We make floor-cleaning machines and sell them through dealers to supermarkets and shopping centres.
They ask for a compact self-driving scrubber-dryer that sweeps, washes and dries hard floors while it carries an advertising screen.

1. Volume is 2,000 a year. Factory cost should be about 3,500 euros, screen included.
2. In one pass, sweep at least 350 mm and scrub at least 250 mm wide, and leave the floor dry. Take the chill off the wash water.
3. Carry 8 kg of clean water.
4. Clean for 3 hours on a charge, at an average of 300 W, from a 25.6 V battery that suits our chargers.
5. Travel at 0.8 m/s or more. From full speed, stop within 300 mm of the emergency button being pressed.
6. Over everything: 650 mm long, 520 mm wide, 1,350 mm high with the screen and 650 mm without it. Dry mass 55 kg at most.
7. Climb 5 degree ramps, and cross 10 mm sills when not cleaning.
8. Carry a removable 21.5 inch portrait screen of 2.8 kg (VESA 75, 12 V, 25 W). It must take a 50 N push at its centre without bending or toppling the machine.
9. Mate at the rear with our dock. Charging contacts lie on the centre line, 205 and 235 mm above the floor. Water filling is 105 mm to the machine's right, 240 mm high; the drain is 107 mm to the right, 168 mm high.
10. Shop staff empty the litter and change the scrubbing brush without tools. Dealers have ordinary hand tools.
11. Stop when the front touches a person.
12. One person must be able to pull it back to the dock without stooping.
13. We are a sheet-metal and assembly shop, with no welding bay and no stamping press.

**Design reasoning**

**Three cleaning jobs in 650 mm**

The floor has to be swept, then scrubbed, then dried, so the tools stand in that order. I budget 49 kg dry. With 8 kg of water that makes 57 kg, or 560 N on the floor.

For scrubbing I weigh a disc against a roller. A single 250 mm disc takes 250 mm of length, where a roller takes its 80 mm diameter. My layout with a roller is 551 mm long, so the disc would bring it to 721 mm. Two small discs would fit, but they need two drives and can't be wrung out as they turn. I take the roller, 80 by 300 mm.

From the front come a side brush, a castor, a 64 mm sweeping roller, two drive wheels, the scrubbing roller and a curved squeegee. The side brush reaches 240 mm to the right and the sweeping roller 150 mm to the left, so 390 mm is swept. Tanks stand above on a shelf 285 mm high.

**Keeping the nose down**

With the tools behind and the water above, the castor tends to go light. The 7.8 kg battery therefore stands upright over it. I estimate the mass centre, full of water, at 51 mm ahead of the drive axle and 334 mm high. The castor then lifts at atan(51/334) = 8.7 degrees. A battery between the drive wheels would sit 211 mm further back, and leave the mass centre (57 × 51 − 7.8 × 211)/57 = 22 mm ahead. Even with the lower pack, the castor would lift near 4 degrees, short of the 5 degree ramp.

On that ramp the margin allows 9.81 × (0.152 − 0.087) = 0.6 m/s² of acceleration, which the controller must respect. Small rollers beside the castor, 12 mm off the floor, catch a tip over a front corner. Two more behind the squeegee catch the machine at about 9 degrees if it rears.

**Wheels**

A geared motor behind each wheel would fill the 190 mm bay between the axle walls, where the fans blow out. I put a frameless motor inside each 130 mm wheel instead. It gives 5 N m, with peaks of 12. The ramp asks for 560 × sin 5° × 0.065/2 = 1.6 N m per wheel.

At a 10 mm sill the castor, of 30 mm radius, carries about 125 N and needs a push of 125 × 22.4/20 = 140 N, or 4.6 N m per wheel. Each drive wheel, with 217 N on the level, relieves the castor on the sill's edge: it lifts 560 × 177/193/2 = 257 N with 257 × 0.0346 = 8.9 N m, within the peak, but it needs a grip of 0.63.

The wheels are unsprung, which saves parts and cost. The fixed 15 mm axle is of 303 stainless, and carries the motor's leads in its bore. At the clamp it sees 217 N × 23.5 mm / 280 mm³ = 18 MPa, so a fivefold shock makes 91 MPa, below the 190 MPa or so at which 303 yields.

**Heads that press by their own weight**

Sprung or force-controlled heads would need more parts and setting, and the cost aim speaks against them. Each head lies on the floor by its weight, about 30 N at the scrubbing roller. With a friction of 0.5 the roller takes 30 × 0.5 × 0.04 = 0.6 N m, plus the scraper's drag. Its 120 W motor gives 1.1 N m through a 3:1 toothed belt. Whether the scraper takes less than the 0.5 N m left is to be tested.

Both heads use the same lift: a self-locking worm motor, a 14.5 mm crank and a slotted yoke. The crank raises a head by 14.5 × (cos 40° + cos 15°) = 25 mm. A 45 N head asks for 0.65 N m; the motor gives 3.5. At work the crank pin drops clear inside the yoke, so the head follows the floor. One close post guides each head, and a thinner one stops it turning.

The squeegee hangs on three pins in slots, so it floats 4 mm each way and leaves the head's weight to the roller. Its blades reach at least 58 mm past the roller at each end.

**Water and air**

The spray valve opens for 0.3 s in every 6. At the pump's 0.8 l/min that is 40 ml/min. The 150 W heater could warm this by 54 K, but the power budget allows it a fifth of the time, so about 11 K. A steel scraper wrings the roller, and its water joins the squeegee's on the way to the waste tank. Tanks are moulded in PP. The two under suction have 4 mm walls, against 2.5 mm for the clean one, because the fans pull up to 20 kPa. How far their flat sides then bow in has still to be worked out.

**A frame without welds**

With no welding bay and no stamping press, the frame is laser-cut, bent sheet of 2 to 3 mm, joined by screws and clinch nuts. The chassis tray is the main exception. Its four post sleeves are 65 mm deep, and in sheet they would be separate pieces to join and align. At 2,000 a year a mould in glass-filled nylon pays for making them in one.

The covers are PC-ABS, 2.5 mm thick. Thermoformed skins need cheaper tools, but every boss and hook would be bonded on by hand. The flanks fall away by one degree at the front and rear, so that those shells leave their moulds.

**The screen on its neck**

A welded tube is out, so the neck is one bent 6 mm plate of S355. It plugs into a socket that stands on the tank shelf and is screwed to the back wall, so a push goes mainly into the frame, though a foot under the arm also bears on the lid. With 50 N from behind at the screen's centre, 953 mm high, the arm sees 17 N m, and the screen's own weight adds 5. Across the post's screw holes that is 22,000/(44 × 6²/6) = 83 MPa, against a yield of 355.

The pull handle slides up 300 mm, to 883 mm. I allow 80 N on it. Each 14 × 1.5 mm tube is weakest at its latch hole, just above the upper guide: 40 × 325/111 = 117 MPa, which is why it is S355.

**Wiring, assembly and service**

The boards sit in a dry bay behind the front shell. Cables to the heads have slack, the spray hose makes one turn under the deck to follow the lift, and the screen is fed through its post.

Heads, wheels, nose and shelf are built on the bench. The tray receives lifts and side walls, then the running gear and heads from below, then shelf, back wall, covers, tanks, lid and screen. For a brush change, the left door comes off its magnets, two thumb screws free the end plate, and the roller slides out past the squeegee's end. The litter bin is a drawer behind the other left door.

**Check against the brief**

The changes named below aren't yet in the model that follows, and all of them hold up its release.

- Cost: not costed; a priced parts list must come before release. Gravity-loaded heads, one lift design used twice, unsprung wheels and a screwed sheet frame serve it.
- Widths: met, 390 mm swept and 300 mm scrubbed, against 350 and 250. Dryness is to be tested. Warm water: about 11 K on average at the heater; what reaches the roller is to be tested.
- Water: the tank holds 8.0 L only to its rim, so 8 kg by hand filling is missed in use, as a brimful tank spills when carried. The dock's filling stops at the upper sensor, at about 7.4 L, and misses it. Only 6.7 L lies between the two sensors, and at 40 ml/min that lasts 2.8 hours. The waste tank reads full at about 5.4 L and may end a run sooner. Both tanks must be 60 mm taller, with their sensors, pipes and the lid raised as much, and the clean one must cede 10 mm of width to the waste. Over 3 and 2.7 dm² of floor, and 7 and 4 dm² of side, that makes 7.4 + 1.8 − 0.7 = 8.5 L of clean water and 5.4 + 1.6 + 0.4 = 7.4 L of waste, enough for the 180 × 0.04 = 7.2 L of a run.
- Battery voltage: met, 25.6 V. It charges at up to 29.2 V and 12 A; whether the buyer's chargers suit that must be asked. Run time: 25.6 × 35/300 = 2.99 h from a new pack that is emptied fully. So 3 hours is just missed, and an aged pack gives less. A 45 Ah pack, about 305 × 10/35 = 87 mm taller and 2.2 kg heavier, must replace it under the raised top. With 10 W allowed for holding the new brakes off, it lasts 3 hours until worn to 310 × 3/(25.6 × 45) = 81 %.
- Speed: met, 1.0 m/s against 0.8. Stopping: relays short the motor windings, and I estimate 0.2 m of the 0.3 allowed; to be tested. There is no friction brake, so a stopped machine creeps on a ramp. Each drive wheel needs a spring-applied brake of 3 N m, acting on the tyre because the rim is full: at 55 kg dry and 8 kg of water, the ramp asks for 63 × 9.81 × sin 5° × 0.065/2 = 1.75 N m.
- Size: met, 551 × 456 × 1,200 mm, and 583 mm high without the screen; the taller tanks add 60 mm to both heights, which makes 1,260 and 643 mm. The limits are 650 × 520 × 1,350 and 650. Mass: budgeted at 49 kg, to be weighed. The larger battery makes it 51.2 kg, which leaves 3.8 kg for the brakes and the other changes.
- Ramp: torque met, tipping margin to be worked out again with the taller tanks and larger battery, then tested. Sill: torque met, grip to be tested.
- Screen: mount and supply met. The neck holds 50 N, but about 30 N from the front already lifts the castor, and the rear rollers must catch the machine. To be tested.
- Dock positions: met, with contacts central at 205 and 235 mm, filling 105 mm right and 240 high, drain 107 and 168. The form of the dock's couplings is still to be had from the buyer.
- Tool-free litter: met for the bin, but it holds only 0.33 L, so how often it fills must be tried with shop litter. Brush change: no tool is needed, but the squeegee's left end stands about 5 mm in the roller's way, so the pile must squeeze past it. To be tested. To lift out the tanks or the fine-dust box, the screen must first come off. A keyed screw would fail for the dust, so a knurled one locks the post. It reaches 7.4 mm into the post, so with the pull handle raised, 7.4/0.8 = 9.3 turns by hand free the screen, and the dust is met too. The stowed handle has a recess for the screw's 10 mm head.
- Dealers' tools: the screws take hex keys and cross-head drivers; access for repairs isn't shown, and needs a trial.
- Touch stop: met for a foot that meets the soft lip, up to 187 − 178 = 9 mm from each flank, because the switch behind the lip runs round both corners. From 1 m/s it still pushes on for about 0.2 m, so a safe speed near people must be worked out. One over the middle 300 mm alone would miss 37 mm at each side. Higher up the need is missed: contact strips on the front above, clear of lidar and cameras, have still to be worked out.
- Pulling by hand: the height is met, 883 mm against a tall man's knuckle height of about 825. The wheels roll freely only when switched on; with a flat battery they drag, so that case is missed. A release on the pull handle, held while pulling, must free the brakes and open the shorted windings without power. A backward pull above about 33 N leans the machine onto its rear rollers; how it tows on them remains to be settled before release.
- The squeegee's end rollers guard against overhanging shelf edges only. At a flat wall the rear blade's end touches first, so the rollers must move about 7 mm outward.

design.py (build123d, millimetres) builds the pieces and their assembly, and ends with product, the parts list, where each made piece names the folder of its shop programs. Its other words: bodies: what moves as one, the first standing still; joins: how the copies of a body hold; joints: a tree, each at 0 in the pose drawn; stops: copies that meet at the end of a range; loops: pins that close a linkage; couples: gears, screws, belts and cables; followers: pushed along until they touch; rolls: how it runs on the floor; springs: their two ends; cables: drawn only; order: each copy with the way it comes from, and how far; show: about six seconds of the product at work; along: threaded on before the wire is fixed; yearly: how many are made in a year; spec: the ratings, loads, sizes and flows of such a product; drives: what moves each axis; tools: tool points with their payload. Part 1 of 5:

FILE: design.py
"""Compact autonomous scrubber-dryer with its advertising display. The front looks to -y, the robot's left is +x."""
import math
from functools import cache

from build123d import *


# Mouldings
WALL, SEAM = 2.5, 0.6
ROOT_R, SEAT_R = 1.2, 0.4  # inside corners: where walls meet, and round a seat
DRAFT = math.tan(math.radians(1))
DEEP_DRAFT = math.tan(math.radians(0.6))
SHUT_OFF = math.tan(math.radians(3.5))  # where a mould's halves close on each other
BOSS_D, PILOT_D = 7, 2.8  # for 3.5 thread-forming screws
MAGNET_D, MAGNET_H, MAGNET_SINK = 8, 2.5, 0.8  # door catches
LEDGE = WALL + MAGNET_H - MAGNET_SINK  # how far a door's ledge lies under the skin
CLEAR = {3: 3.4, 3.5: 4.2, 4: 4.5, 5: 5.5}  # clearance holes
PITCH = {3: 0.5, 4: 0.7, 5: 0.8}
CLINCH = {3: (4.2, 6.3, 1.5), 4: (5.4, 7.9, 2), 5: (6.4, 8.7, 2)}  # self-clinching nuts: hole, body, height
CLINCH_SHANK = 0.9
SIDES = (1, -1)  # left, right

# Plan of the body
HALF_W, FRONT, BUMPER_FRONT, REAR = 187, -243, -250, 240
FRONT_R, FRONT_CORNER, REAR_CORNER = 900, 85, 40
FLANK_Y = (-128, 120)  # the flanks are straight between these, and fall away by the draft beyond

# Upper shell
SHELL_Z, SHOULDER_Z, TOP_Z = 179, 575, 580
SHOULDER_R, SHOULDER_IN, CROWN_W, CROWN_H = 10, 8, 36, 6
LEAN, LEAN_Z = 18, 380  # the front leans back above this height
FRONT_SEAM, REAR_SEAM, LID_SEAM = -140, 127, -72
WAIST = [(-116, SHELL_Z), (-106, 197), (REAR_SEAM, 204), (260, 204)]  # where shell and skirt meet
HANDLE_NOTCH = [(166, 590), (166, 578), (178, 570, 20), (191, 552, 14), (260, 552), (260, 590)]
FACE_NOTCH = [(103, 436, 34), (124, 590)]  # half outline
FACE_Y, FACE_Z, FACE_TILT = -245, 461, 14.5  # the touchscreen's plane
GLASS = [(91, -12, 26), (104, 106, 11)]  # half outline in that plane
PANEL_Z = (213, 414)
PANEL = [(0, PANEL_Z[0] - 2, 200), (64, PANEL_Z[0] + 2, 27), (63, PANEL_Z[1] - 3, 28), (0, PANEL_Z[1] + 2, 200)]
DEPTH_Z, COLOUR_Z, BUMPER_EYE_Z = 383, 249, 76
EYE = [(24, -10, 8), (30, 10, 3)]  # half outline of a depth camera's window
LASER = (-42, 45, 252, 332)
FLAP_Y, FLAP_X, FLAP_Z = 154, 166, (212, 271)
FLAP_MAGNETS, FLAP_PEG, PEG_D, SOCKET_AT, SWITCH_AT = [(194, 220), (194, 263)], (194, 241.5), 7, (170, 252), (168, 224)  # (y, z) under the charge flap
LIGHT_BAR = (-146, 146, 526, 535)
REAR_PANEL_X, REAR_PANEL_Y, REAR_PANEL_Z = 147, 243, (100, 314)
STOP_AT, STOP_SINK, SONAR_SEAT = (92, 262), 26, REAR_PANEL_Y - 12.3
REAR_EYE_AT, COUPLING_AT, DRAIN_AT, SONAR_AT, BEACON_AT = (0, 271), (-105, 240), (-107, 168), (0, 303), (95, 220)
DRAIN_SINK, DRAIN_INLET = 22, 10  # the spout's seat behind the panel's face; its inlet lies behind that and looks up
CONTACT_W, CONTACT_H, CONTACT_T, CONTACT_Z, CONTACT_PITCH = 54, 13, 4, (205, 235), 40
BUSH_D, BUSH_FLANGE, RING_T = 6, 1, 0.8  # a brass bush takes each lead's ring through the panel to its contact
MAPPING_AT, FINGER_Y = (0, -122), -52
COVER_RIBS = (-185, -150)
HINGE_Y, HINGE_Z, LID_OPEN = 180, 568.5, 100
STAY_EYE, STAY_POST, STAY_T, STAY_W, STAY_PIN = (85, 566), (88, 540), 4, 13.6, 5  # (y, z) of each lid stay's pin in the lid and in the side wall
HANDLE_Y, HANDLE_Z, HANDLE_JOINT, HANDLE_TRAVEL = 201, (553, 583), 576, 300
TROUGH_Z = HANDLE_Z[0] - WALL

# Lower body
BUMPER_Z, LIP_Z, LIP_END = (34, 139), 53, -189
SKIRT_SEAM, SKIRT_END, ARCH_R = -126, 149, 68
LINER_Y, LINER_R = -184, 391
LIDAR_Y, LIDAR_Z, LIDAR_GROOVE_Z = -208, 122, 118
LIGHT_X, LIGHT_Z, LIGHT_W, LIGHT_H = 115, 85, 28, 48
INFRARED = [(59, 108, 2), (69, 106, 2), (66, 117, 2), (56, 117, 2)]
SWEEP_DOOR = [(-175, BUMPER_Z[0]), (-175, 120, 12), (-20, 120, 8), (12, 88), (12, BUMPER_Z[0])]
SCRUB_DOOR = [(105, 30), (105, 135, 2), (212, 135, 2), (212, 92), (201, 90, 6), (183, 63, 20), (150, 43, 30), (124, 30, 8)]
SWEEP_MAGNETS, SCRUB_MAGNETS, GRIP_MAGNETS = [(-110, 101), (-31, 101)], [(124, 116), (190, 116)], [(-15, 170), (32, 170)]
SWEEP_TONGUES, SCRUB_TONGUES, TONGUE_H, TAB_W = [(-146, -132), (-98, -84)], [(106, 114), (200, 208)], 5, 14  # on each door's top edge
GRIP = (-31, 48, 137, 178)
GRIP_NOTCH, GRIP_NOTCH_DEPTH = [(-9, 144), (1, 129, 3), (16, 129, 3), (26, 144)], 9  # a fingertip goes in here, behind the grip's flap
SKIRT_GROOVE, RIBBON_X, RIBBON_Z, RIBBON_T = (139, 140), 178, (37, 49), 1.5
RUB_T = 3
RUB_STRIP = [*WAIST, (260, 145), (164, 145, 5), (133, 182, 5), (-97, 184), (-101, SHELL_Z)]

# Frame
SHEET, PLATE, BRACKET = 2, 3, 2.5
EDGE_BREAK = 0.3  # brushed, on cut pieces that a hand meets and that are too long for the tumbler
DECK_Z, DECK_T, RIM_Z, BOW_Z, DECK_REAR = 186, 3.5, 166, 141, 203
SIDE_X, SIDE_TOP = 172, 562
SHELF_Z, SHELF_REAR, BULKHEAD_Y, BACK_Y, BACK_Z, SENSOR_Y, SENSOR_X, SENSOR_Z = 285, 158, -77, 204, 122, -205, 116, (305, 545)
BAY_X, BAY_Y, BAY_Z = 95, (-9, 109), 30  # inside of the axle carrier
BATTERY_X, BATTERY_Y, BATTERY_Z, BATTERY_PLUG = 107, (-196, -126), (192, 497), (75, -166)  # over the castor, where it keeps the nose down
NOSE_Y, NOSE_FRONT, NOSE_FLANGE, GUSSET_Z = -146, -229, -165, 124
NOSE_X, NOSE_TAB_X, LIP_RIB_Z, LIP_RIB_T, CASTOR_ROOM = 95, 54, 48, 2, 97  # a rib behind the bumper's lip goes round the castor, and bears on two tabs of the nose bracket
TUBE_X, TUBE_Y, TUBE_D, TUBE_Z, GUIDE_Z, GUIDE_SCREW_IN = 158, 221, 14, (160, 566.5), (474, 540), 9
BUTTON_Z, BUTTON_TRAVEL, LATCH_T, LATCH_PIVOT_Z, LATCH_HOLE_Z, KNOB_Y, KNOB_D = 568, 3, 2, 417, 243, 2.5, 4.5  # the handle's lock
LATCH_STOP_X, LATCH_STOP_Y, SOCKET_PIN_Z = 135, (212, 215), 560
SPRING_Y, SPRING_D, SPRING_WIRE, SPRING_COILS, SPRING_L, SPRING_FREE = 203.8, 7, 0.6, 5, 12, 16  # 3.5 N on the button at rest, 6 N pressed

# Running gear
AXLE_Y, WHEEL_R, WHEEL_X, TYRE_W = 50, 65, 141, 43
AXLE_D, AXLE_FLAT, AXLE_X, RIM_D, DISC_D, DISC_PCD = 15, 6, 114, 108, 104, 97
STATOR_D, STATOR_AT, STATOR_L, ROTOR_D, WHEEL_BEARINGS = 78, 14, 22, 89, (5, 36.5)  # from the wheel's inner face
BLOCK_X, BLOCK_H, BLOCK_W, CAP_GAP = (BAY_X + PLATE, 138), 40, 60, 1
CASTOR_Y, CASTOR_TRAIL, CASTOR_R, CASTOR_W, CASTOR_H, CASTOR_HOLES, CASTOR_T = -192, 14, 30, 38, 76, 48, 5
ROLLER_R, ROLLER_W = 12, 15.6
ANTI_TIP = (71, CASTOR_Y, ROLLER_R + 12)  # beside the castor, so that they never carry the drive wheels' load

# Cleaning heads
HEAD_X, CHEEK_T, HOOD_Z, HOOD_T, BRUSH_X = 152, 4, 92, 4, 150
SWEEP_AT, SCRUB_AT = (-62, 32), (157, 40)  # (y, z) of each roller; z is its radius too
SWEEP_HOOD, SCRUB_HOOD = (-138, -24), (119, 203.5)
SWEEP_PORTS, SCRUB_PORTS = [(-129.5, 83.5), (-31.5, 83.5)], [(124.5, 83.5), (196.5, 83.5)]
VANE_PRESS, PILE_PRESS = 1, 1.5  # how far each head sinks into its brush before its small rollers carry it
SWEEP_WHEELS = [(1, -131, 22), *((s, y, ROLLER_R + VANE_PRESS) for s, y in ((1, -96), (1, -27), (-1, -27)))]
BELT_PITCH, BELT_W, SMALL_TEETH, BIG_TEETH, SWEEP_TEETH, SCRUB_TEETH = 3, 9, 16, 48, 95, 90  # HTD 3M, 3 : 1
PULLEY_X, PULLEY_HUB, MOTOR_D, MOTOR_PCD, HOUSING_PCD, BELT_SET = 162, 5.5, 57, 38, 38, 1
GUARD_SPAN, GUARD_T, GUARD_R, GUARD_EAR = (159, 181.9), 1.6, (25.3, 11.5), (27, 32)  # the belts' guards
SIDE_BRUSH, SIDE_BRUSH_R, TUFTS, ARM_Z, BRUSH_PCD = (-140, -185), 100, 6, 46, 28
BIN_X, BIN_TOP, BIN_SILL, BIN_TAB, BIN_CATCH = HEAD_X - 0.2, 73.5, 64, (-113, -101), 1.3  # the roller throws litter over its top into the bin, 0.33 l
BIN_FLOOR = [(-131.3, 36), (-97.3, 27)]
SPRAY_AT, GUTTER_AT, GUTTER_WAY, GUTTER_D, GUTTER_Z, DUST_AT = (140, 82), (-36, 183), (-41, 69), 14, 76, (-25, -40)
NIPPLE_RISE, NIPPLE_REACH = 11, 15  # the mouth of the scraper's nipple looks forward
HOSE_WAY_X, HOSE_WAY_Y, HOSE_WAY_Z = (-28, 8), 186, 146  # where the squeegee's hose passes the tray's rim and the back wall
SQUEEGEE_Y, SQUEEGEE_R, SQUEEGEE_X, SQUEEGEE_W, SQUEEGEE_Z = 232, 900, 212, 26, (12, 44)
BLADE_T, BLADE_H, STRAP_T, STRAP_Z, STRAP_PILOT = 3, 34, 1.5, 25, 2.3
TOWER_X, KNOB_X, GUARD_X, TRAIL_AT = 51, 85, 199, (129.5, 254, ROLLER_R + PILE_PRESS)
TRAIL_PLATE_X, TRAIL_BEND, TRAIL_ROOT_R = 118, 1.5 * BRACKET, 5  # the plate that carries the squeegee and its trailing rollers
FLOAT_X, FLOAT_Z, FLOAT, FLOAT_ROLL = 105, 66, 4, 2  # the squeegee rises, sinks and rolls on three pins
POST_X, POST_D, FOLLOWER_D, POST_OFFSET, SLEEVE_Z = 62, 10, 9.2, 14.5, 121  # the right post guides; the thinner left one takes up the error of the pitch
POST_SCREW_D = 5.1  # close, so that the screws place the posts
SWEEP_LINK, SCRUB_LINK = -72, 161.5  # y of each lift's crank face
CRANK_Z, CRANK_R, CRANK_T, HOME_Z = 214, 14.5, 8, 251
CRANK_START, CRANK_END = 40, 15  # degrees from dead centre: as the head touches the floor, and at both ends of the stroke
HEAD_SINK, HEAD_RISE = 3, 26  # the heads' stops; the crank lifts 25, and clears them even over dead centre
LIFT_FACE = 15.5  # from the crank's face back to the gear motor's

# Water and air
MAT_T, TANK_TOP, PIPE_TOP, PIPE_D, COUPLING_D, VALVE_D = 3, 556, 518, 26, 14, 16
SUCTION_WALL = 4  # bears the fans' 20 kPa
GLAND_W, GLAND_H, FOAM_H = 2.5, 1.4, 2  # the step in a rim, and the foam strip that lies on it
CLEAN_TANK, WASTE_TANK, DUST_BOX = (28, 167, -68, 171), (-167, 23.5, 0, 163), (-167, 23.5, -68, -4.5)  # 8, 7.2 and 2.5 l inside
BAIL_T, BAIL_GAP, BAIL_Z, BAIL_REACH, BAIL_FLANGE, RIVET_D = 1.5, 0.2, 545, (48, 64), 7.5, 4
BAFFLE, BAFFLE_H, FILTER_SIZE, FILTER_Z = (-68, -12, 35, 90), 32, (62, 42), (396, 546)
WASTE_AT, FANS_AT, VALVES_AT = (-42, 61), [(-127, -38), (-127, 25)], [(135, 128), (-135, 130)]  # the waste port stands so far forward that both hoses to the lifting head bend on three diameters or more
ELBOW_DROP, ELBOW_REACH, BRANCH_DROP = 24, 30, 42  # its elbow's mouth and branch
FAN_TURNS, FAN_PCD, FAN_OUTLET, FAN_DROP, EXHAUST_REACH = (22, 9), 52, 48, 22, 129
SPRUE_ROOM = 12  # holes in the tanks' mat, under their sprue marks
FEED_PUMP, HEATER_AT, DRAIN_PUMP, SOLENOID_AT, FILL_VALVE = (143, -55), (143, 55), (-143, 144), (112, 165), (66, 40)

# Boards
BOARD_W, POWER_H, POWER_Z, CONTROL_H, CONTROL_Z, BOARD_GAP, BOARD_T, BOARD_EDGE = 200, 160, 374, 80, 502, 10, 1.6, 6
COMPUTER_AT, DRIVER_AT, LOOM_HOLE = (-140, 450), (-140, 440), (-140, 528)  # (y, z) on the sensor frame's sides
FUSES_AT = [(46, 16), (46, -22)]
POWER_PLUGS = {name: (-80 + 18 * k, -69) for k, name in enumerate(("dust fan", "water fan", "sweep motor", "scrub motor"))} | {"heater": (14, -69), "socket": (47, -69), "dock": (76, -69)}
POWER_PLUGS |= {"battery": (80, -2), "wheel driver": (-80, 8), "left brake": (-74.5, 66), "right brake": (-44.5, 66), "control": (-20, 69), "signals": (-20, 58), "computer": (24, 69), "display": (56, 69), "stop": (76, 69), "switch": (80, 44)}
CONTROL_PLUGS = {name: (-80 + 14 * k + 6 * (k > 5), -31) for k, name in enumerate(("side brush", "drain pump", "right light", "fill valve", "line laser", "sweep lift", "sweep home", "scrub lift", "scrub home", "solenoid", "feed pump", "left light"))}
CONTROL_PLUGS |= {"power": (-72, 31), "bus": (-40, 31), "computer": (-18, 31), "light bar": (20, 31), "reversing sensor": (45, 31), "clean level": (72, 31), "right dock": (-55, 31), "left dock": (58.5, 31)}
CONTROL_PLUGS |= {"bumper": (-29, 31), "waste level": (32.5, 31), "clean full": (88, 15), "signals": (-70, 21)}

# Display
NECK_Y, NECK_Z, NECK_END, NECK_KNEE, NECK_W, NECK_END_W, NECK_T, NECK_R, NECK_DEPTH = 4, 611, 196, 890, 84, 52, 6, 30, 21
DISPLAY_W, DISPLAY_H, DISPLAY_T, DISPLAY_TILT, VESA, VESA_UP = 304, 495, 26, 14, 75, 65  # VESA 75
MOUNT_Y, MOUNT_Z, PLUG_D, PLUG_FLAT, MOUNT_D, MOUNT_PCD, FOOT_Y = 179, (488, 546), 22, 9, 26, 18, 52
SOCKET_BORE, LOCK_Y, LOCK_Z, LOCK_L = PLUG_D + 0.4, 200.6, 558.5, 16  # the screw that locks the post, behind the stowed handle
LOCK_HEAD = (10, 10)  # its knurled head: diameter and length

# Worked out
UNDER_DECK, SIDE_OUT, BACK_OUT = DECK_Z - DECK_T, SIDE_X + SHEET, BACK_Y + SHEET
CHEEK_OUT, TANK_Z, LINER_AXIS = HEAD_X + CHEEK_T, SHELF_Z + MAT_T, LINER_Y + LINER_R
SQUEEGEE_AXIS = SQUEEGEE_Y - SQUEEGEE_R
LIFT_DOWN, LIFT_TURN = CRANK_END - CRANK_START, 180 - CRANK_END - CRANK_START
CRANK_PIN = (CRANK_R * math.sin(math.radians(CRANK_START)), CRANK_Z - CRANK_R * math.cos(math.radians(CRANK_START)))
STAY_X = SIDE_OUT + 0.2
LINKS = (SWEEP_LINK, SCRUB_LINK)
POSTS = [(s * POST_X, y + POST_OFFSET) for y in LINKS for s in SIDES]
FANS = [Location((*at, SHELF_Z - SHEET), (0, 0, turn)) for at, turn in zip(FANS_AT, FAN_TURNS)]
EXHAUSTS = [tuple((fan * Pos(EXHAUST_REACH, 0, 0)).position)[:2] for fan in FANS]
X, Y, Z = Vector(1, 0, 0), Vector(0, 1, 0), Vector(0, 0, 1)
ADD, CUT, KEEP = Mode.ADD, Mode.SUBTRACT, Mode.INTERSECT
STANDING = (Align.CENTER, Align.CENTER, Align.MIN)


# ---------------------------------------------------------------- sketches and features


def plane_at(axis, at):
    """The sketch plane across an axis: (y, z) across x, (x, z) across y, (x, y) across z."""
    return {"x": Plane.YZ.offset(at), "y": Plane.XZ.offset(-at), "z": Plane.XY.offset(at)}[axis]


def radius_of(corner):
    return corner[2] if len(corner) > 2 else 0


def sketch(plane, corners):
    """A closed outline through corners (u, v), or (u, v, radius) where they are rounded."""
    points, ends = [Vector(c[0], c[1]) for c in corners], []
    for k, p in enumerate(points):
        a, b, r = (points[k - 1] - p).normalized(), (points[(k + 1) % len(points)] - p).normalized(), radius_of(corners[k])
        half = math.acos(max(-1, min(1, a.dot(b)))) / 2
        ends.append((p + a * r / math.tan(half), p + (a + b).normalized() * (r / math.sin(half) - r), p + b * r / math.tan(half)) if r else (p,))
    edges = []
    for here, after in zip(ends, ends[1:] + ends[:1]):
        if len(here) == 3:
            edges.append(Edge.make_three_point_arc(*map(plane.from_local_coords, here)))
        if (after[0] - here[-1]).length > 1e-6:
            edges.append(Edge.make_line(plane.from_local_coords(here[-1]), plane.from_local_coords(after[0])))
    return Face(Wire(edges))


def mitres(path, closed):
    """At each corner: the step that moves both its sides 1 mm to the left, and the way it turns."""
    points, out = [Vector(c[0], c[1]) for c in path], []
    for k, p in enumerate(points):
        a = (p - points[k - 1]).normalized() if closed or k else None
        b = (points[(k + 1) % len(points)] - p).normalized() if closed or k < len(points) - 1 else None
        a, b = b if a is None else a, a if b is None else b
        out.append((p, Z.cross(a + b) / (1 + a.dot(b)), a.cross(b).Z))
    return out


def grown(corners, by):
    """The outline moved outward."""
    way = math.copysign(1, sum(a[0] * b[1] - a[1] * b[0] for a, b in zip(corners, corners[1:] + corners[:1])))
    moved = [(p - step * by * way, radius_of(c), by * math.copysign(1, turn * way)) for c, (p, step, turn) in zip(corners, mitres(corners, True))]
    return [(p.X, p.Y, max(r + more, 0.3) if r else 0) for p, r, more in moved]


def folded(path, t, r=None):
    """The section of sheet of thickness t bent along a middle line, with inside radius r."""
    r, sides = r or t, []
    for way in SIDES:
        steps = [(p + step * way * t / 2, turn * way) for p, step, turn in mitres(path, False)]
        sides += [(p.X, p.Y, 0 if abs(turn) < 1e-9 else r if turn > 0 else r + t) for p, turn in steps][::way]
    return sides


def rect(u0, u1, v0, v1, r=0):
    return [(u0, v0, r), (u1, v0, r), (u1, v1, r), (u0, v1, r)]


def around(at, w, h, r=0):
    return rect(at[0] - w / 2, at[0] + w / 2, at[1] - h / 2, at[1] + h / 2, r)


def both_ways(half, up=0):
    """A symmetric outline from its half on the plus side."""
    half = [(c[0], c[1] + up, radius_of(c)) for c in half]
    return half + [(-u, v, r) for u, v, r in half[::-1] if u]


def prism(axis, corners, a, b, flare=0):
    """An outline extruded along an axis from a to b, where it has grown by flare."""
    if flare:
        return blend(axis, corners, a, grown(corners, flare), b)
    return Solid.extrude(sketch(plane_at(axis, a), corners), {"x": X, "y": Y, "z": Z}[axis] * (b - a))


def blend(axis, first, a, second, b):
    return Solid.make_loft([sketch(plane_at(axis, at), corners).outer_wire() for corners, at in ((first, a), (second, b))], ruled=True)


def block(x=(-400, 400), y=(-400, 400), z=(-50, 1300)):
    return prism("z", rect(*sorted(x), *sorted(y)), *sorted(z))


def peg(at, way, length, d, end_d=None):
    """A cylinder or cone from a point along a direction."""
    plane = Plane(origin=at, z_dir=way)
    return Solid.make_cone(d / 2, end_d / 2, length, plane) if end_d and end_d != d else Solid.make_cylinder(d / 2, length, plane)


def turned(profile):
    """A profile of (radius, z) revolved about z."""
    return Solid.revolve(sketch(Plane.XZ, profile), 360, Axis.Z)


def stack(*runs):
    """One solid through runs of sections; each run is a smooth loft and starts where the last one ends."""
    lofts = [Solid.make_loft([f.outer_wire() for f in run], ruled=len(run) == 2) for run in runs]
    ends = [f.center() for run in runs for f in (run[0], run[-1])]
    sides = [f for s in lofts for f in s.faces() if all((f.center() - c).length > 0.01 for c in ends)]
    return Solid(Shell(sides + [runs[0][0], runs[-1][-1]])).fix()


def rounded_end(solid, way, r):
    """A solid with the rim of its end face in that direction rounded."""
    return solid.fillet(r, solid.faces().sort_by(Axis((0, 0, 0), way))[-1].edges())


def dented(blank, dents, inset=WALL):
    """A skin with hollows pressed into it; on a wall's inner skin their mouths are rounded."""
    skin, both = (blank - dents).solid(), [Compound([f for shape in shapes for f in shape.faces()]) for shapes in ([blank], dents)]
    return skin.fillet(ROOT_R, [e for e in skin.edges() if all(faces.distance_to(e @ 0.5) < 0.01 for faces in both)]) if inset == WALL else skin


def deburred(piece, t):
    """A sheet piece with the square edges of its outline broken."""
    sides = [f for f in piece.faces() if 2 * f.area / sum(e.length for e in f.edges()) > t]
    rims = [e for f in sides for e in f.outer_wire().edges()]
    return piece.chamfer(EDGE_BREAK, None, [e for e in rims if rims.count(e) == 1])


def pad(axis, corners, a, b, mode=ADD, flare=0):
    add(prism(axis, corners, a, b, flare), mode=mode)


def holes(seats, d, depth=8, start=0):
    """Holes under screw seats (point, outward direction), from start below the head."""
    add([peg(Vector(p) - out * start, -out, depth, d) for p, out in seats], mode=CUT)


def bosses(skin, seats, gap):
    """Cored screw bosses that rise from inside a skin to within gap of each screw's head."""
    for p, out in seats:
        tip = Vector(p) - out * gap
        reach = max((q - tip).dot(-out) for q, _ in skin.find_intersection_points(Axis(tip, -out)))
        add(peg(tip, -out, reach - 1.4, BOSS_D, BOSS_D + 2 * DEEP_DRAFT * reach))
        add(peg(tip, -out, reach - 1.8, PILOT_D + 0.1, PILOT_D + 0.1 - 2 * DEEP_DRAFT * (reach - 1.8)), mode=CUT)


def handed(part, side):
    return part if side > 0 else mirror(part, about=Plane.YZ)


def on_circle(pcd, count, start=0):
    return [(pcd / 2 * math.cos(a), pcd / 2 * math.sin(a)) for a in (math.radians(start + 360 * k / count) for k in range(count))]


def seat(at, out):
    """The place of a piece whose z points along out."""
    return Plane(origin=at, z_dir=out).location


def outward(side, x, y, z):
    """The place of a round piece whose z points out of that side of the robot, and whose x points down."""
    return Plane(origin=(side * x, y, z), x_dir=-Z, z_dir=X * side).location


def belt_span(teeth):
    """The distance between the pulleys that a belt of so many teeth takes."""
    small, big = (n * BELT_PITCH / (2 * math.pi) for n in (SMALL_TEETH, BIG_TEETH))
    free = teeth * BELT_PITCH - math.pi * (small + big)
    return (free + math.sqrt(free**2 - 8 * (big - small) ** 2)) / 4


def flank(y):
    """Half the body's width at y."""
    return HALF_W - DRAFT * max(y - FLANK_Y[1], 0)


def liner_seat(x, z, proud=0):
    out = Vector(x, -math.sqrt(LINER_R**2 - x**2), 0).normalized()
    return Vector(0, LINER_AXIS, z) + out * (LINER_R + proud - DEEP_DRAFT * (z - BOW_Z)), out


def on_squeegee(x, z, offset=0):
    """A point of the squeegee's arc, offset behind its middle, and the direction backward from there."""
    out = Vector(x, math.sqrt(SQUEEGEE_R**2 - x**2), 0).normalized()
    return Vector(0, SQUEEGEE_AXIS, z) + out * (SQUEEGEE_R + offset), out


def strap_seats(way):
    return [(p, out * way) for p, out in (on_squeegee(x, STRAP_Z, way * (SQUEEGEE_W / 2 + BLADE_T + STRAP_T)) for x in (-160, -100, -30, 30, 100, 160))]


SWEEP_MOTOR, SCRUB_MOTOR = [(y, z + belt_span(teeth)) for (y, z), teeth in ((SWEEP_AT, SWEEP_TEETH), (SCRUB_AT, SCRUB_TEETH))]
FACE_PLANE = Plane(Location((0, FACE_Y, FACE_Z), (90 - FACE_TILT, 0, 0)))
DISPLAY_PLACE = Location((0, NECK_Y, NECK_KNEE), (90 - DISPLAY_TILT, 0, 0)) * Pos(0, VESA_UP, 0)
BOARD_Y = BULKHEAD_Y - BOARD_GAP
BOARD_HOLES = {z: [(x * (BOARD_W / 2 - BOARD_EDGE), z + v * (h / 2 - BOARD_EDGE)) for x in (-1, 0, 1) for v in SIDES] for z, h in ((POWER_Z, POWER_H), (CONTROL_Z, CONTROL_H))}


def bail_place(size, pivot, fold):
    """A bail's place: between its rivets, with x the way it folds."""
    x0, x1, y0, y1 = size
    return Plane(origin=((x0 + x1) / 2, pivot, BAIL_Z) if fold.Y else (pivot, (y0 + y1) / 2, BAIL_Z), x_dir=fold, z_dir=Z), (x1 - x0 if fold.Y else y1 - y0) / 2 + BAIL_GAP


BAILS = {"clean": bail_place(CLEAN_TANK, (CLEAN_TANK[2] + CLEAN_TANK[3]) / 2, -Y), "waste": bail_place(WASTE_TANK, -72, X), "dust": bail_place(DUST_BOX, -87, -X)}  # the last two are staggered, so that their rivets pass


def head_seats(name, at, motor, ports, link):
    """The screws that both cleaning heads share."""
    return {
        f"{name} posts": ("Chassis screw", [((s * POST_X, link + POST_OFFSET, HOOD_Z - HOOD_T), -Z) for s in SIDES]),
        f"{name} yoke": ("Frame screw", [((8 + s * 8, link - 15, HOOD_Z + PLATE), Z) for s in SIDES]),
        f"{name} cheek": ("Hood screw", [((-CHEEK_OUT, y, z), -X) for y, z in ports]),
        f"{name} idler": ("Thumb screw", [((CHEEK_OUT, y, z), X) for y, z in ports]),
        f"{name} motor": ("Long frame screw", [((-CHEEK_OUT, motor[0] + u, motor[1] + v), -X) for u, v in on_circle(MOTOR_PCD, 4, 45)]),
        f"{name} housings": ("Small screw", [((s * (CHEEK_OUT + 3), at[0] + u, at[1] + v), X * s) for s in SIDES for u, v in on_circle(HOUSING_PCD, 3, 90)]),
        f"{name} guard": ("Board screw", [((-GUARD_SPAN[0], at[0] + s * GUARD_EAR[0], at[1] + GUARD_EAR[1]), -X) for s in SIDES]),
        f"{name} lift foot": ("Long cover screw", [((x, link - LIFT_FACE - 13, DECK_Z + BRACKET), Z) for x in (-14, 36)]),
        f"{name} lift motor": ("Frame screw", [((x, link - LIFT_FACE + BRACKET, CRANK_Z + s * 15), Y) for x in (-13, 35) for s in SIDES]),
        f"{name} home sensor": ("Board screw", [((0, link - LIFT_FACE, HOME_Z), -Y)]),
        f"{name} crank pin": ("Crank pin", [((CRANK_PIN[0], link, CRANK_PIN[1]), Y)]),
    }


# Every screw: its piece, and for each copy the point under its head and the way the head looks.
# Machine screws without a lock nut go in with medium threadlocker, the plug screw with thread sealant; thumb screws, knobs and the contacts' screws go in dry.
FIXINGS = {
    "shell": ("Cover screw", [((s * 98, SENSOR_Y + SHEET, z), Y) for s in SIDES for z in (228, 405)]),
    "camera panel": ("Cover screw", [((s * x, SENSOR_Y + SHEET, z), Y) for s in SIDES for x, z in ((34, COLOUR_Z - 2), (42, DEPTH_Z))]),
    "bezel": ("Cover screw", [((s * 92, SENSOR_Y + SHEET, z), Y) for s in SIDES for z in (500, 535)]),
    "side panels": ("Cover screw", [((s * SIDE_X, y, z), -X * s) for s in SIDES for y, z in ((-118, 228), (112, 294), (-118, 545), (112, 545), (50, 363))]),
    "skirts": ("Cover screw", [((s * SIDE_X, y, 192), -X * s) for s in SIDES for y in (-98, 2, 116)]),
    "rear shell": ("Cover screw", [((s * 125, BACK_Y, z), -Y) for s in SIDES for z in (340, 485)]),
    "bumper": ("Long cover screw", [((s * 43, NOSE_FRONT + PLATE, 89), Y) for s in SIDES]),
    "bumper tabs": ("Long cover screw", [((s * 84, NOSE_FRONT + PLATE, LIP_RIB_Z), Y) for s in SIDES]),
    "liner": ("Long small screw", [liner_seat(s * x, z) for s in SIDES for x, z in ((40, 147), (100, 147), (157, 158))]),
    "ceiling": ("Ceiling screw", [liner_seat(s * 70, 174, WALL) for s in SIDES]),
    "front strap": ("Strap screw", strap_seats(-1)),
    "rear strap": ("Strap screw", strap_seats(1)),
    "mapping camera": ("Cover screw", [((MAPPING_AT[0] + s * 46, MAPPING_AT[1], 562), -Z) for s in SIDES]),
    "rear camera": ("Cover screw", [((REAR_EYE_AT[0] + s * 42, 226, REAR_EYE_AT[1]), -Y) for s in SIDES]),
    "tray": ("Mount screw", [((s * SIDE_OUT, y, 174), X * s) for s in SIDES for y in (-122, -45, 75, 185)]),
    "water units": ("Long cover screw", [((x, y + s * span, DECK_Z + 3), Z) for (x, y), span in ((FEED_PUMP, 33), (HEATER_AT, 45), (DRAIN_PUMP, 33), (SOLENOID_AT, 24), (FILL_VALVE, 24)) for s in SIDES]),
    "shelf": ("Frame screw", [((s * SIDE_OUT, y, z), X * s) for s in SIDES for y, z in ((75, 271), (140, 271), (-90, 310), (-90, 535))]),
    "back wall": ("Frame screw", [((s * SIDE_OUT, 192, z), X * s) for s in SIDES for z in (290, 410, 525)]),
    "sensor frame": ("Short screw", [((s * 130, BULKHEAD_Y + SHEET, z), Y) for s in SIDES for z in (320, 520)]),
    "top cover": ("Frame screw", [((s * 145, BULKHEAD_Y + SHEET + WALL, 552), Y) for s in SIDES]),
    "rear trim": ("Frame screw", [((s * 90, 222, TROUGH_Z + WALL), Z) for s in SIDES]),
    "rear panel": ("Frame screw", [((s * x, BACK_OUT + WALL, z), Y) for s in SIDES for x, z in ((136, 133), (131, 199), (118, 302), (35, 205))]),
    "handle guides": ("Short screw", [((s * TUBE_X, BACK_Y, z), -Y) for s in SIDES for z in (GUIDE_Z[0] + GUIDE_SCREW_IN, GUIDE_Z[1] - GUIDE_SCREW_IN)]),
    "socket": ("Frame screw", [((s * 22, BACK_OUT, z), Y) for s in SIDES for z in (304, 498, 532)]),
    "socket foot": ("Long frame screw", [((s * 11, MOUNT_Y + 10.7, SHELF_Z - SHEET), -Z) for s in SIDES]),
    "neck post": ("Hood screw", [((u, MOUNT_Y + v, NECK_Z + NECK_T), Z) for u, v in on_circle(MOUNT_PCD, 3, 90)]),
    "display": ("Mount screw", [((DISPLAY_PLACE * Pos(u, v, -NECK_T)).position, -Plane(DISPLAY_PLACE).z_dir) for u, v, _ in around((0, 0), VESA, VESA)]),
    "carrier": ("Chassis screw", [((s * 114, y, DECK_Z), Z) for s in SIDES for y in (12, 50, 88)]),
    "nose": ("Block screw", [((s * x, NOSE_FLANGE + 8, DECK_Z + SHEET), Z) for s in SIDES for x in (30, 78)]),
    "castor": ("Chassis screw", [((u, v, CASTOR_H + PLATE), Z) for u, v, _ in around((0, CASTOR_Y), CASTOR_HOLES, CASTOR_HOLES)]),
    "blocks": ("Block screw", [((s * BAY_X, AXLE_Y + u, WHEEL_R + v), -X * s) for s in SIDES for u in (-15, 15) for v in (12, 27)]),
    "caps": ("Cap screw", [((s * x, AXLE_Y + u, WHEEL_R - AXLE_FLAT - 5), -Z) for s in SIDES for x in (120, 133) for u in (-23, 23)]),
    "discs": ("Small screw", [((s * (WHEEL_X + TYRE_W + 1.5), AXLE_Y + u, WHEEL_R + v), X * s) for s in SIDES for u, v in on_circle(DISC_PCD, 6)]),
    "anti-tip brackets": ("Frame screw", [((s * (ANTI_TIP[0] + 14), ANTI_TIP[1] + v, CASTOR_H - BRACKET), -Z) for s in SIDES for v in (-5.5, 5.5)]),
    "anti-tip rollers": ("Roller bolt", [((s * ANTI_TIP[0], *ANTI_TIP[1:]), -X * s) for s in SIDES]),
    "lidar bracket": ("Frame screw", [((s * 14, NOSE_Y - SHEET, 106), -Y) for s in SIDES]),
    "lidar": ("Board screw", [((s * 14, LIDAR_Y, LIDAR_Z - SHEET), -Z) for s in SIDES]),
    "bumper camera": ("Small screw", [((s * 20, NOSE_FRONT + PLATE, BUMPER_EYE_Z + 13), Y) for s in SIDES]),
    "front cameras": ("Board screw", [((s * 20, SENSOR_Y + SHEET, z), Y) for s in SIDES for z in (DEPTH_Z + 13, COLOUR_Z)]),
    "speaker": ("Board screw", [((s * 28, SENSOR_Y + SHEET, 446), Y) for s in SIDES]),
    "computer": ("Board screw", [((SENSOR_X - SHEET, y, z), -X) for y, z, _ in around(COMPUTER_AT, 60, 110)]),
    "wheel driver": ("Small screw", [((-SENSOR_X - 3, y, z), -X) for y, z, _ in around(DRIVER_AT, 40, 148)]),
    "boards": ("Board screw", [((x, BOARD_Y - BOARD_T, z), -Y) for spots in BOARD_HOLES.values() for x, z in spots]),
    "standoffs": ("Standoff", [((x, BULKHEAD_Y + SHEET, z), -Y) for spots in BOARD_HOLES.values() for x, z in spots]),
    "fans": ("Board screw", [((fan * Pos(u, v, SHEET)).position, Z) for fan in FANS for u, v in on_circle(FAN_PCD, 2, -45)]),
    "contacts": ("Board screw", [((-CONTACT_PITCH / 2, REAR_PANEL_Y - WALL, z), -Y) for z in CONTACT_Z]),
    "contact leads": ("Small screw", [((CONTACT_PITCH / 2, REAR_PANEL_Y - WALL - BUSH_FLANGE - RING_T, z), -Y) for z in CONTACT_Z]),
    **{f"{name} bail": ("Short rivet" if name == "clean" else "Rivet", [(place.origin + place.y_dir * s * (half + BAIL_T), place.y_dir * s) for s in SIDES]) for name, (place, half) in BAILS.items()},
    "lid": ("Hinge pin", [((s * (SIDE_OUT - CLINCH_SHANK), HINGE_Y, HINGE_Z), -X * s) for s in SIDES]),  # its shoulder seats on the nut
    "stay eyes": ("Stay pin", [((s * STAY_X, *STAY_EYE), -X * s) for s in SIDES]),
    "stay posts": ("Stay pin", [((s * (SIDE_X + CLINCH_SHANK), *STAY_POST), X * s) for s in SIDES]),
    **head_seats("sweep", SWEEP_AT, SWEEP_MOTOR, SWEEP_PORTS, SWEEP_LINK),
    "brush arm": ("Frame screw", [((x, SWEEP_HOOD[0] - BRACKET, 66), -Y) for x in (-143, -128)]),
    "brush motor": ("Board screw", [((SIDE_BRUSH[0] + u, SIDE_BRUSH[1] + v, ARM_Z - BRACKET), -Z) for u, v in on_circle(BRUSH_PCD, 4, 45)]),
    "side brush": ("Long small screw", [((*SIDE_BRUSH, 17), -Z)]),
    "mouth lip": ("Board screw", [((x, -21, 11.5), -Z) for x in range(-125, 126, 50)]),
    "sweep rollers": ("Roller pin", [((s * CHEEK_OUT, y, z), X * s) for s, y, z in SWEEP_WHEELS]),
    **head_seats("scrub", SCRUB_AT, SCRUB_MOTOR, SCRUB_PORTS, SCRUB_LINK),
    "spray bar": ("Plug screw", [((-CHEEK_OUT, *SPRAY_AT), -X)]),
    "squeegee plate": ("Float pin", [((k * FLOAT_X, SCRUB_HOOD[1], FLOAT_Z), Y) for k in (-1, 0, 1)]),
    "squeegee": ("Squeegee knob", [(on_squeegee(s * KNOB_X, SQUEEGEE_Z[1] + BRACKET)[0], Z) for s in SIDES]),
    "trailing rollers": ("Roller bolt", [((s * TRAIL_AT[0], *TRAIL_AT[1:]), X * s) for s in SIDES]),
    "guard rollers": ("Guard pin", [(on_squeegee(s * GUARD_X, SQUEEGEE_Z[1])[0], Z) for s in SIDES]),
}

# The screws that end in a nut: its piece, how far under the head it lies, and the sheet that it is clinched into.
NUTS = {
    "carrier": ("Clinch nut M5", DECK_T + PLATE, "Axle carrier"),
    "anti-tip brackets": ("Clinch nut M4", BRACKET + PLATE, "Nose bracket"),
    "nose": ("Clinch nut M5", SHEET + DECK_T + PLATE, "Nose bracket"),
    "lidar bracket": ("Clinch nut M4", SHEET + PLATE, "Nose bracket"),
    "lid": ("Clinch nut M3", CLINCH_SHANK, "Side wall"),
    "stay posts": ("Clinch nut M4", CLINCH_SHANK, "Side wall"),
    "shelf": ("Clinch nut M4", 2 * SHEET, "Tank shelf"),
    "top cover": ("Clinch nut M4", WALL + SHEET, "Tank shelf"),
    "wheel driver": ("Clinch nut M3", 3 + SHEET, "Sensor frame"),
    "back wall": ("Clinch nut M4", 2 * SHEET, "Back wall"),
    "rear trim": ("Clinch nut M4", WALL + SHEET, "Back wall"),
    "rear panel": ("Clinch nut M4", WALL + SHEET, "Back wall"),
    "sensor frame": ("Clinch nut M4", 2 * SHEET, "Sensor frame"),
    "handle guides": ("Clinch nut M4", 2 * SHEET, "Handle guide"),
    "squeegee plate": ("Stainless clinch nut M4", 3.5 + SHEET, "Scraper"),
    "tray": ("Lock nut M4", SHEET + DECK_T + 0.05, None),
    "liner": ("Lock nut M3", WALL + DECK_T + 0.05, None),
    "ceiling": ("Lock nut M3", 2 * WALL + DECK_T + 0.05, None),
    "anti-tip rollers": ("Lock nut M5", BRACKET, None),
    "trailing rollers": ("Lock nut M5", BRACKET, None),
}


def seats(*groups, side=0):
    """The screw seats of these groups, or those on one side."""
    return [(Vector(p), out) for group in groups for p, out in FIXINGS[group][1] if Vector(p).X * side >= 0]


def clinch_holes(*groups):
    for group in groups:
        piece, depth, _ = NUTS[group]
        holes(seats(group), CLINCH[int(piece[-1])][0], depth)


# ---------------------------------------------------------------- the skin


def plan(inset, front, z, rear=REAR, corner=REAR_CORNER):
    """The body seen from above, inset from its skin."""
    w, bow = HALF_W - inset, FRONT_R - inset
    front_x, rear_x = w - DRAFT * (FLANK_Y[0] - front - 20), w - DRAFT * (rear - inset - FLANK_Y[1])
    front_y = front + FRONT_R - math.sqrt(bow**2 - front_x**2)
    side = [(front_x, front_y), (w, FLANK_Y[0]), (w, FLANK_Y[1]), (rear_x, rear - inset)]
    with BuildSketch(Plane.XY.offset(z)) as outline:
        with BuildLine():
            Polyline(*side, *[(-x, y) for x, y in side[::-1]])
            ThreePointArc((-front_x, front_y), (0, front + inset), (front_x, front_y))
        make_face()
        fillet(outline.vertices().group_by(Axis.Y)[-1], corner - inset)
        fillet(outline.vertices().group_by(Axis.Y)[0], FRONT_CORNER - inset)
    return outline.sketch.face()


def front_at(z):
    return FRONT + LEAN * (max(z - LEAN_Z, 0) / (SHOULDER_Z - LEAN_Z)) ** 2


@cache
def upper_hull(inset):
    """The upper shell as one solid: upright, leaning back at the front, and rounded at the shoulder."""
    r, neck = SHOULDER_R - inset, SHOULDER_Z - SHOULDER_R
    upright = [plan(inset, FRONT, z) for z in (100, LEAN_Z)]
    leaning = [plan(inset, front_at(z), z) for z in (LEAN_Z + (neck - LEAN_Z) * k / 4 for k in range(5))]
    rounding = [(SHOULDER_R - r * math.cos(a), neck + r * math.sin(a)) for a in map(math.radians, range(0, 91, 15))]
    return stack(upright, leaning, [plan(i, front_at(z), z) for i, z in rounding])


@cache
def lower_hull(inset):
    return Solid.extrude(plan(inset, BUMPER_FRONT, 0), Z * 260)


@cache
def top_opening():
    return Solid.extrude(plan(SHOULDER_IN, front_at(SHOULDER_Z), SHOULDER_Z - 15), Z * 60)


@cache
def crown(inset):
    """The dark top as one solid, from which the top cover and the lid are cut."""
    edge = SHOULDER_IN + SEAM
    wide, high = CROWN_W - inset, CROWN_H - 0.4 * inset  # a quarter ellipse
    rows = [(edge + CROWN_W - wide * math.cos(a), TOP_Z - inset - high * (1 - math.sin(a))) for a in map(math.radians, (0, 20, 30, 45, 56, 73, 90))]
    sections = [plan(i, front_at(SHOULDER_Z), z, 320, FRONT_CORNER) for i, z in [(edge + inset - 0.2, 556), *rows]]
    return stack(sections[:2], sections[1:4], sections[3:6], sections[5:])


def face_flare(inset):
    """The soft bevel that leads from the shell down to the face bezel."""
    plane = Plane(Location((0, -233 + inset * 1.4, 436), (90 - 9, 0, 0)))
    notch = both_ways([(FACE_NOTCH[0][0], 0, FACE_NOTCH[0][2]), (FACE_NOTCH[1][0], 156)])
    return Solid.make_loft([sketch(plane.offset(up), grown(notch, up * 1.2)).outer_wire() for up in (-8, 20)], ruled=True)


@cache
def front_skin(inset):
    return dented(upper_hull(inset) & block(y=(-300, -100)), [face_flare(inset)], inset)


def panel_outline(by=0):
    return grown(both_ways(PANEL), by)


def make_front_shell():
    with BuildPart() as shell:
        add(front_skin(0))
        add(block(y=(-300, FRONT_SEAM - SEAM / 2), z=(SHELL_Z, 600)), mode=KEEP)
        add(front_skin(WALL), mode=CUT)
        add(top_opening(), mode=CUT)
        pad("y", grown(both_ways(FACE_NOTCH), SEAM / 2), -260, -180, CUT)
        pad("y", panel_outline(SEAM / 2), -260, -200, CUT)
        pad("y", around((0, PANEL[0][1]), 10, 2.4, 1), FRONT + WALL / 2 + 0.1, FRONT + 2 * WALL, CUT, 0.1)  # room for the camera panel's gate
        bosses(upper_hull(0), seats("shell"), SHEET)
    return shell.part


def face_body(inset):
    """The bezel as one solid: the flat round the glass, a bevel, and a drafted wall."""
    foot = both_ways([(FACE_NOTCH[0][0] - 0.8, -22.5, FACE_NOTCH[0][2]), (FACE_NOTCH[1][0] - 3, 120, 6)])
    rim = sketch(FACE_PLANE.offset(-inset), grown(both_ways(GLASS), 3 - inset * 0.4))
    knee = sketch(FACE_PLANE.offset(-9 - inset * 0.5), grown(foot, -inset))
    root = sketch(FACE_PLANE.offset(-9 - inset * 0.5), grown(foot, 0.6 - inset * 0.8)).moved(Pos(0, 60, 0))
    return stack([rim, knee], [knee, root])


def glass_bed(inset):
    return Solid.extrude(sketch(FACE_PLANE.offset(-1.5 - inset), grown(both_ways(GLASS), 0.5 + inset * 0.3)), -Y * 10)


@cache
def bezel_skin(inset):
    if inset < WALL:
        return face_body(inset) - rounded_end(glass_bed(inset), Y, SEAT_R)
    room = face_body(inset).split(FACE_PLANE.offset(-1.5 - inset), Keep.BOTTOM)  # inside, one flat lies behind the glass and its rim
    return room.fillet(ROOT_R, [e for e in room.edges() if e.center().Y < SENSOR_Y and abs((e % 0.5).dot(FACE_PLANE.z_dir)) < 0.01])

def make_face_bezel():
    with BuildPart() as bezel:
        add(bezel_skin(0))
        button = FACE_PLANE.from_local_coords((96, 114.5, -4.5))  # the round key on the top bevel is only moulded on
        add(face_body(0).moved(Pos(0, -0.8, 0)) & prism("y", around((button.X, button.Z), 8, 4.8, 2.3), button.Y - 8, button.Y + 8))
        add(block(y=(-300, SENSOR_Y - 1.5)), mode=KEEP)
        add(bezel_skin(WALL), mode=CUT)
        add(Solid.extrude(sketch(FACE_PLANE.offset(2), rect(-84, 84, -3, 101, 3)), Y * 12), mode=CUT)
        pad("y", both_ways([(63, 425), (59, 443, 3)]), -260, -200, CUT)  # the speaker's mouth
        bosses(bezel_skin(0), seats("bezel"), SHEET)
    return bezel.part


DEPTH_FLOOR, COLOUR_FLOOR = -222, -231


def camera_scoops(inset):
    upper = blend("y", grown(both_ways([(60, 278, 24), (60, 398, 22)]), inset * 0.7), inset - 246, grown(both_ways([(27, DEPTH_Z - 14, 9), (35, DEPTH_Z + 12, 4)]), inset * 0.7), DEPTH_FLOOR + inset)
    lower = blend("y", grown(both_ways([(61, 217, 23), (61, 266, 15)]), inset * 0.7), inset - 246, grown(both_ways([(36, 233, 14), (44, 262, 6)]), inset * 0.7), COLOUR_FLOOR + inset)
    return [rounded_end(scoop, Y, ROOT_R + inset) for scoop in (upper, lower)]


@cache
def panel_skin(inset):
    return dented(upper_hull(inset) & block((-90, 90), (-300, -190), (185, 440)), camera_scoops(inset), inset)


def make_camera_panel():
    with BuildPart() as panel:
        add(panel_skin(0))
        pad("y", panel_outline(), -260, -200, KEEP)
        add(panel_skin(WALL), mode=CUT)
        pad("y", grown(both_ways(EYE, DEPTH_Z), 0.3), -260, -200, CUT)
        holes([((0, -260, COLOUR_Z), -Y)], 16, 50)
        bosses(panel_skin(0), seats("camera panel"), SHEET)
    return panel.part


def side_panel(side):
    low = [(y - SEAM * (k < 2), z + SEAM * (k > 0)) for k, (y, z) in enumerate(WAIST[:2])]
    front, rear = FRONT_SEAM + SEAM / 2, REAR_SEAM - SEAM / 2
    with BuildPart() as panel:
        add(upper_hull(0))
        pad("x", [(front, SHELL_Z), *low, (rear, WAIST[2][1] + SEAM), (rear, 600), (front, 600)], 150, 200, KEEP)
        add([upper_hull(WALL), top_opening()], mode=CUT)
        add([block((HALF_W - WALL - 2.8, HALF_W - 1), (-125, 115), (z - 0.7, z + 0.7)) for z in (350, 420, 490)])  # ribs
        bosses(upper_hull(0), seats("side panels", side=1), SHEET)
        if side < 0:
            pad("x", rect(*LASER, 12), 170, 200, CUT)
    return handed(panel.part, side)


def make_left_panel():
    return side_panel(1)


def make_right_panel():
    return side_panel(-1)


LASER_FLOOR = 172.5


def laser_pocket(inset):
    return rounded_end(blend("x", grown(rect(*LASER, 12), inset * 1.1 - 1.5), -HALF_W - 1, grown(rect(8, 34, 266, 324, 5), inset * 0.6), -LASER_FLOOR + inset), X, 0.8 + inset / 3)


def make_laser_recess():
    with BuildPart() as recess:
        pad("x", grown(rect(*LASER, 12), -0.1), -HALF_W, -HALF_W + WALL)
        add(laser_pocket(WALL) & block(x=(-HALF_W + WALL, 0)))
        pad("x", grown(rect(*LASER, 12), 5), -HALF_W + WALL, -HALF_W + WALL + 1.5)  # the flange that is bonded behind the panel
        fillet(recess.faces().filter_by(Plane.YZ).sort_by(Axis.X)[-2].inner_wires()[0].edges(), ROOT_R)
        add(laser_pocket(0), mode=CUT)
        pad("x", rect(17, 27, 272, 318, 2), -190, -160, CUT)
    return recess.part


def flap_room(by=0):
    return prism("x", grown([(FLAP_Y, FLAP_Z[0], 7), (260, FLAP_Z[0]), (260, FLAP_Z[1]), (FLAP_Y, FLAP_Z[1], 7)], by), FLAP_X - by, 200)


def hook_pockets(inset):
    return [prism("y", grown(around((s * 81, 506), 40, 11, 3), inset), REAR + 1, REAR - 4 - inset, -0.6) for s in SIDES]


def make_rear_shell():
    with BuildPart() as shell:
        add(upper_hull(0) - hook_pockets(0))
        add(block(y=(REAR_SEAM + SEAM / 2, 300), z=(WAIST[2][1] + SEAM, 600)), mode=KEEP)
        add(upper_hull(WALL) - hook_pockets(WALL), mode=CUT)
        add([top_opening(), prism("x", HANDLE_NOTCH, -200, 200), flap_room(SEAM / 2)], mode=CUT)
        pad("y", grown(rect(-REAR_PANEL_X, REAR_PANEL_X, *REAR_PANEL_Z, 8), SEAM), 200, 260, CUT)
        pad("y", rect(*LIGHT_BAR, 4), 200, 260, CUT)
        hatch = rect(-110, 110, 300, 340, 8)
        add(prism("y", hatch, REAR - 0.5, 260) - prism("y", grown(hatch, -1), 200, 270), mode=CUT)  # the seam of the service hatch
        bosses(upper_hull(0), seats("rear shell"), SHEET)
    return shell.part


def make_charge_flap():
    with BuildPart() as flap:
        add(lower_hull(0).moved(Pos(0, 0, 100)))
        add(flap_room(-SEAM / 2), mode=KEEP)
        add(lower_hull(WALL).moved(Pos(0, 0, 100)), mode=CUT)
        add([peg((SIDE_OUT, *at), X, 10.5, 10.7, 11) for at in FLAP_MAGNETS])
        add(peg((SIDE_X - 2, *FLAP_PEG), X, 14.5, PEG_D - 0.1, PEG_D + 0.3))  # it locates the flap in the side wall, and holds its tether
        fillet(flap.edges().filter_by(lambda e: e.is_closed and e.center().X > SIDE_OUT + 1), 0.8)
        add([rounded_end(peg((SIDE_OUT, *at), X, 9.2, 7, 6.5), X, 0.8) for at in FLAP_MAGNETS], mode=CUT)
        holes([((SIDE_OUT, *at), -X) for at in FLAP_MAGNETS], MAGNET_D + 0.1, MAGNET_H)
        add(rounded_end(peg((SIDE_X - 2, *FLAP_PEG), X, 13, 3.6, 3.3), X, 0.8), mode=CUT)
        add(rounded_end(peg((flank(176) - 0.5, 176, 243), X, 3, 20), -X, ROOT_R), mode=CUT)  # where a finger presses
    return flap.part


def make_light_bar():
    with BuildPart() as bar:
        pad("y", grown(rect(*LIGHT_BAR, 4), -0.15), REAR - WALL, REAR + 0.2)
        pad("y", grown(rect(*LIGHT_BAR, 4), 2.5), REAR - WALL - 1.5, REAR - WALL)
        add(lower_hull(WALL).moved(Pos(0, 0, 400)) + block((-146.5, 146.5), (REAR - 5, 260), LIGHT_BAR[2:]), mode=KEEP)
    return bar.part


def mapping_dish(inset):
    return peg((*MAPPING_AT, TOP_Z + 1 - inset), -Z, 4, 96, 22)


@cache
def cover_skin(inset):
    return crown(inset) - mapping_dish(inset)


def cover_moulding():
    with BuildPart() as cover:
        add(cover_skin(0))
        add(block(y=(-300, LID_SEAM - SEAM / 2), z=(HINGE_Z, 600)), mode=KEEP)
        add(cover_skin(WALL), mode=CUT)
        pad("z", rect(-FACE_NOTCH[1][0] + 1.5, FACE_NOTCH[1][0] - 1.5, -300, SENSOR_Y - 1.5 + SEAM), 560, 600, CUT)
        holes([((*MAPPING_AT, 590), Z)], 14, 30)
        for p, _ in seats("top cover"):  # lugs that reach down behind the bulkhead
            pad("z", grown(rect(p.X - 10, p.X + 10, p.Y - WALL, p.Y), -0.12), p.Z - 6, 578, flare=0.3)
        ribs = [prism("z", rect(-140, 140, y - 0.65, y + 0.65), TOP_Z - 13, TOP_Z, 0.14) for y in COVER_RIBS]  # ribs, with feet on the sensor frame and the bulkhead
        ribs += [prism("z", rect(s * 70 - 0.65, s * 70 + 0.65, -200, BULKHEAD_Y + 3), TOP_Z - 13, TOP_Z, 0.14) for s in SIDES]
        add([rib & cover_skin(1) for rib in ribs])
        add([prism("z", around((s * (SENSOR_X - 1), y), 14, 1.5), SENSOR_Z[1], TOP_Z - 2, 0.33) for s in SIDES for y in COVER_RIBS])
        add([prism("z", around((s * 70, BULKHEAD_Y - 1), 1.6, 9), SIDE_TOP - 2, TOP_Z - 1.5, 0.19) for s in SIDES])
        bosses(cover_skin(0), seats("mapping camera"), SHEET)
    return cover.part


def make_top_cover():
    with BuildPart() as cover:
        add(cover_moulding())
        holes(seats("top cover"), CLEAR[4], 6, -1)
    return cover.part


def finger_pocket(inset):
    return rounded_end(prism("z", grown(around((0, FINGER_Y), 80, 24, 11), inset), TOP_Z + 1, TOP_Z - 10 - inset, -2), -Z, ROOT_R + inset)


@cache
def lid_skin(inset):
    profile = grown([(-100, 540), (HINGE_Y + 12, 540), (HINGE_Y + 11.3, TOP_Z + 1, 12), (-100, TOP_Z + 1)], -inset)
    return dented(crown(inset) & prism("x", profile, -200, 200), [finger_pocket(inset)], inset)


def lid_moulding():
    with BuildPart() as lid:
        add(lid_skin(0))
        add(block(y=(LID_SEAM + SEAM / 2, 300), z=(HINGE_Z, 600)), mode=KEEP)
        add(lid_skin(WALL), mode=CUT)
        for s in SIDES:  # lugs for the hinge and the stays, the pads that rest on the side walls, and ribs
            lug = rect(s * (SIDE_X - 2) - 1.6, s * (SIDE_X - 2) + 1.6, HINGE_Y - 9, HINGE_Y + 7)
            pad("z", lug, HINGE_Z - 6.5, 576.5, flare=0.18)
            pad("z", around((s * (SIDE_X - 2), STAY_EYE[0]), 3.2, 16), STAY_EYE[1] - 6.5, 576.5, flare=0.18)
            for span, top in (((STAY_EYE[0] - 6.5, STAY_EYE[0] + 9), STAY_EYE[1] + 5.6), ((HINGE_Y - 3.8, HINGE_Y + 1), HINGE_Z + 3.8)):  # room for the stay's eye and the hinge's nut
                pad("z", rect(s * SIDE_OUT, s * 190, *span), HINGE_Z - 1, top, CUT, -0.1)
            pad("z", rect(s * 171.5 - 3, s * 171.5 + 3, -58, -56.2), SIDE_TOP, 576, flare=0.2)
            add(block((s * (SIDE_X - 0.2), s * 200), (HINGE_Y + 0.5, 300)), mode=CUT)
        ribs = [rect(-140, 140, y - 0.65, y + 0.65) for y in (0, FOOT_Y, 104, 156)] + [rect(x - 0.65, x + 0.65, -20, HINGE_Y + 4) for x in (-130, -45, 45, 130)]
        add([prism("z", rib, TOP_Z - 11, TOP_Z - 1.5, 0.12) for rib in ribs])
        pad("z", around((0, MOUNT_Y + 10), MOUNT_D + 4, MOUNT_D + 24, MOUNT_D / 2 + 1), 560, 600, CUT)
        pad("z", around((0, 122), 66, 7, 3), TOP_Z - 0.5, 600, CUT)
    return lid.part


def make_tank_lid():
    with BuildPart() as lid:
        add(lid_moulding())
        holes(seats("lid"), 4.2, 6, -6)
        holes(seats("stay eyes"), STAY_PIN + 0.2, 5, -7)
    return lid.part


def stay_reach(angle):
    """The distance between a stay's two pins, with the lid so far open."""
    hinge_at = Vector(HINGE_Y, HINGE_Z)
    return (hinge_at + (Vector(*STAY_EYE) - hinge_at).rotate(Axis.Z, -angle) - Vector(*STAY_POST)).length


def make_lid_stay():  # along x from its eye; the end of its slot stops the open lid
    start, end, half = stay_reach(0) - 3, stay_reach(LID_OPEN) - 0.15, STAY_W / 2
    with BuildPart() as stay:
        with BuildSketch():
            add(sketch(Plane.XY, [(-5, -4.6, 4.6), (18, -half), (end + half + 1, -half, 6), (end + half + 1, half, 6), (18, half), (-5, 4.6, 4.6)]))
            Circle(2, mode=CUT)
            with Locations(((start + end) / 2, 0)):
                SlotCenterToCenter(end - start, STAY_PIN + 0.3, mode=CUT)
        extrude(amount=STAY_T)
    return stay.part


def trim_profile():
    """An upstand that the open lid clears by 4 degrees, and the trough of the handle."""
    past = math.radians(LID_OPEN + 4 - 90)
    top = TOP_Z - 2
    edge = HINGE_Y + (TOP_Z - HINGE_Z + (top - HINGE_Z) * math.sin(past)) / math.cos(past)
    return [(edge, top), (edge + 3, TROUGH_Z, 4), (REAR, TROUGH_Z), (REAR, TROUGH_Z + WALL), (edge + 5.3, TROUGH_Z + WALL, 1.5), (edge + WALL, top)]


def lock_core():
    """The room of the insert for the display's lock screw."""
    return peg((0, LOCK_Y + 0.5, LOCK_Z), -Y, 12, 6)
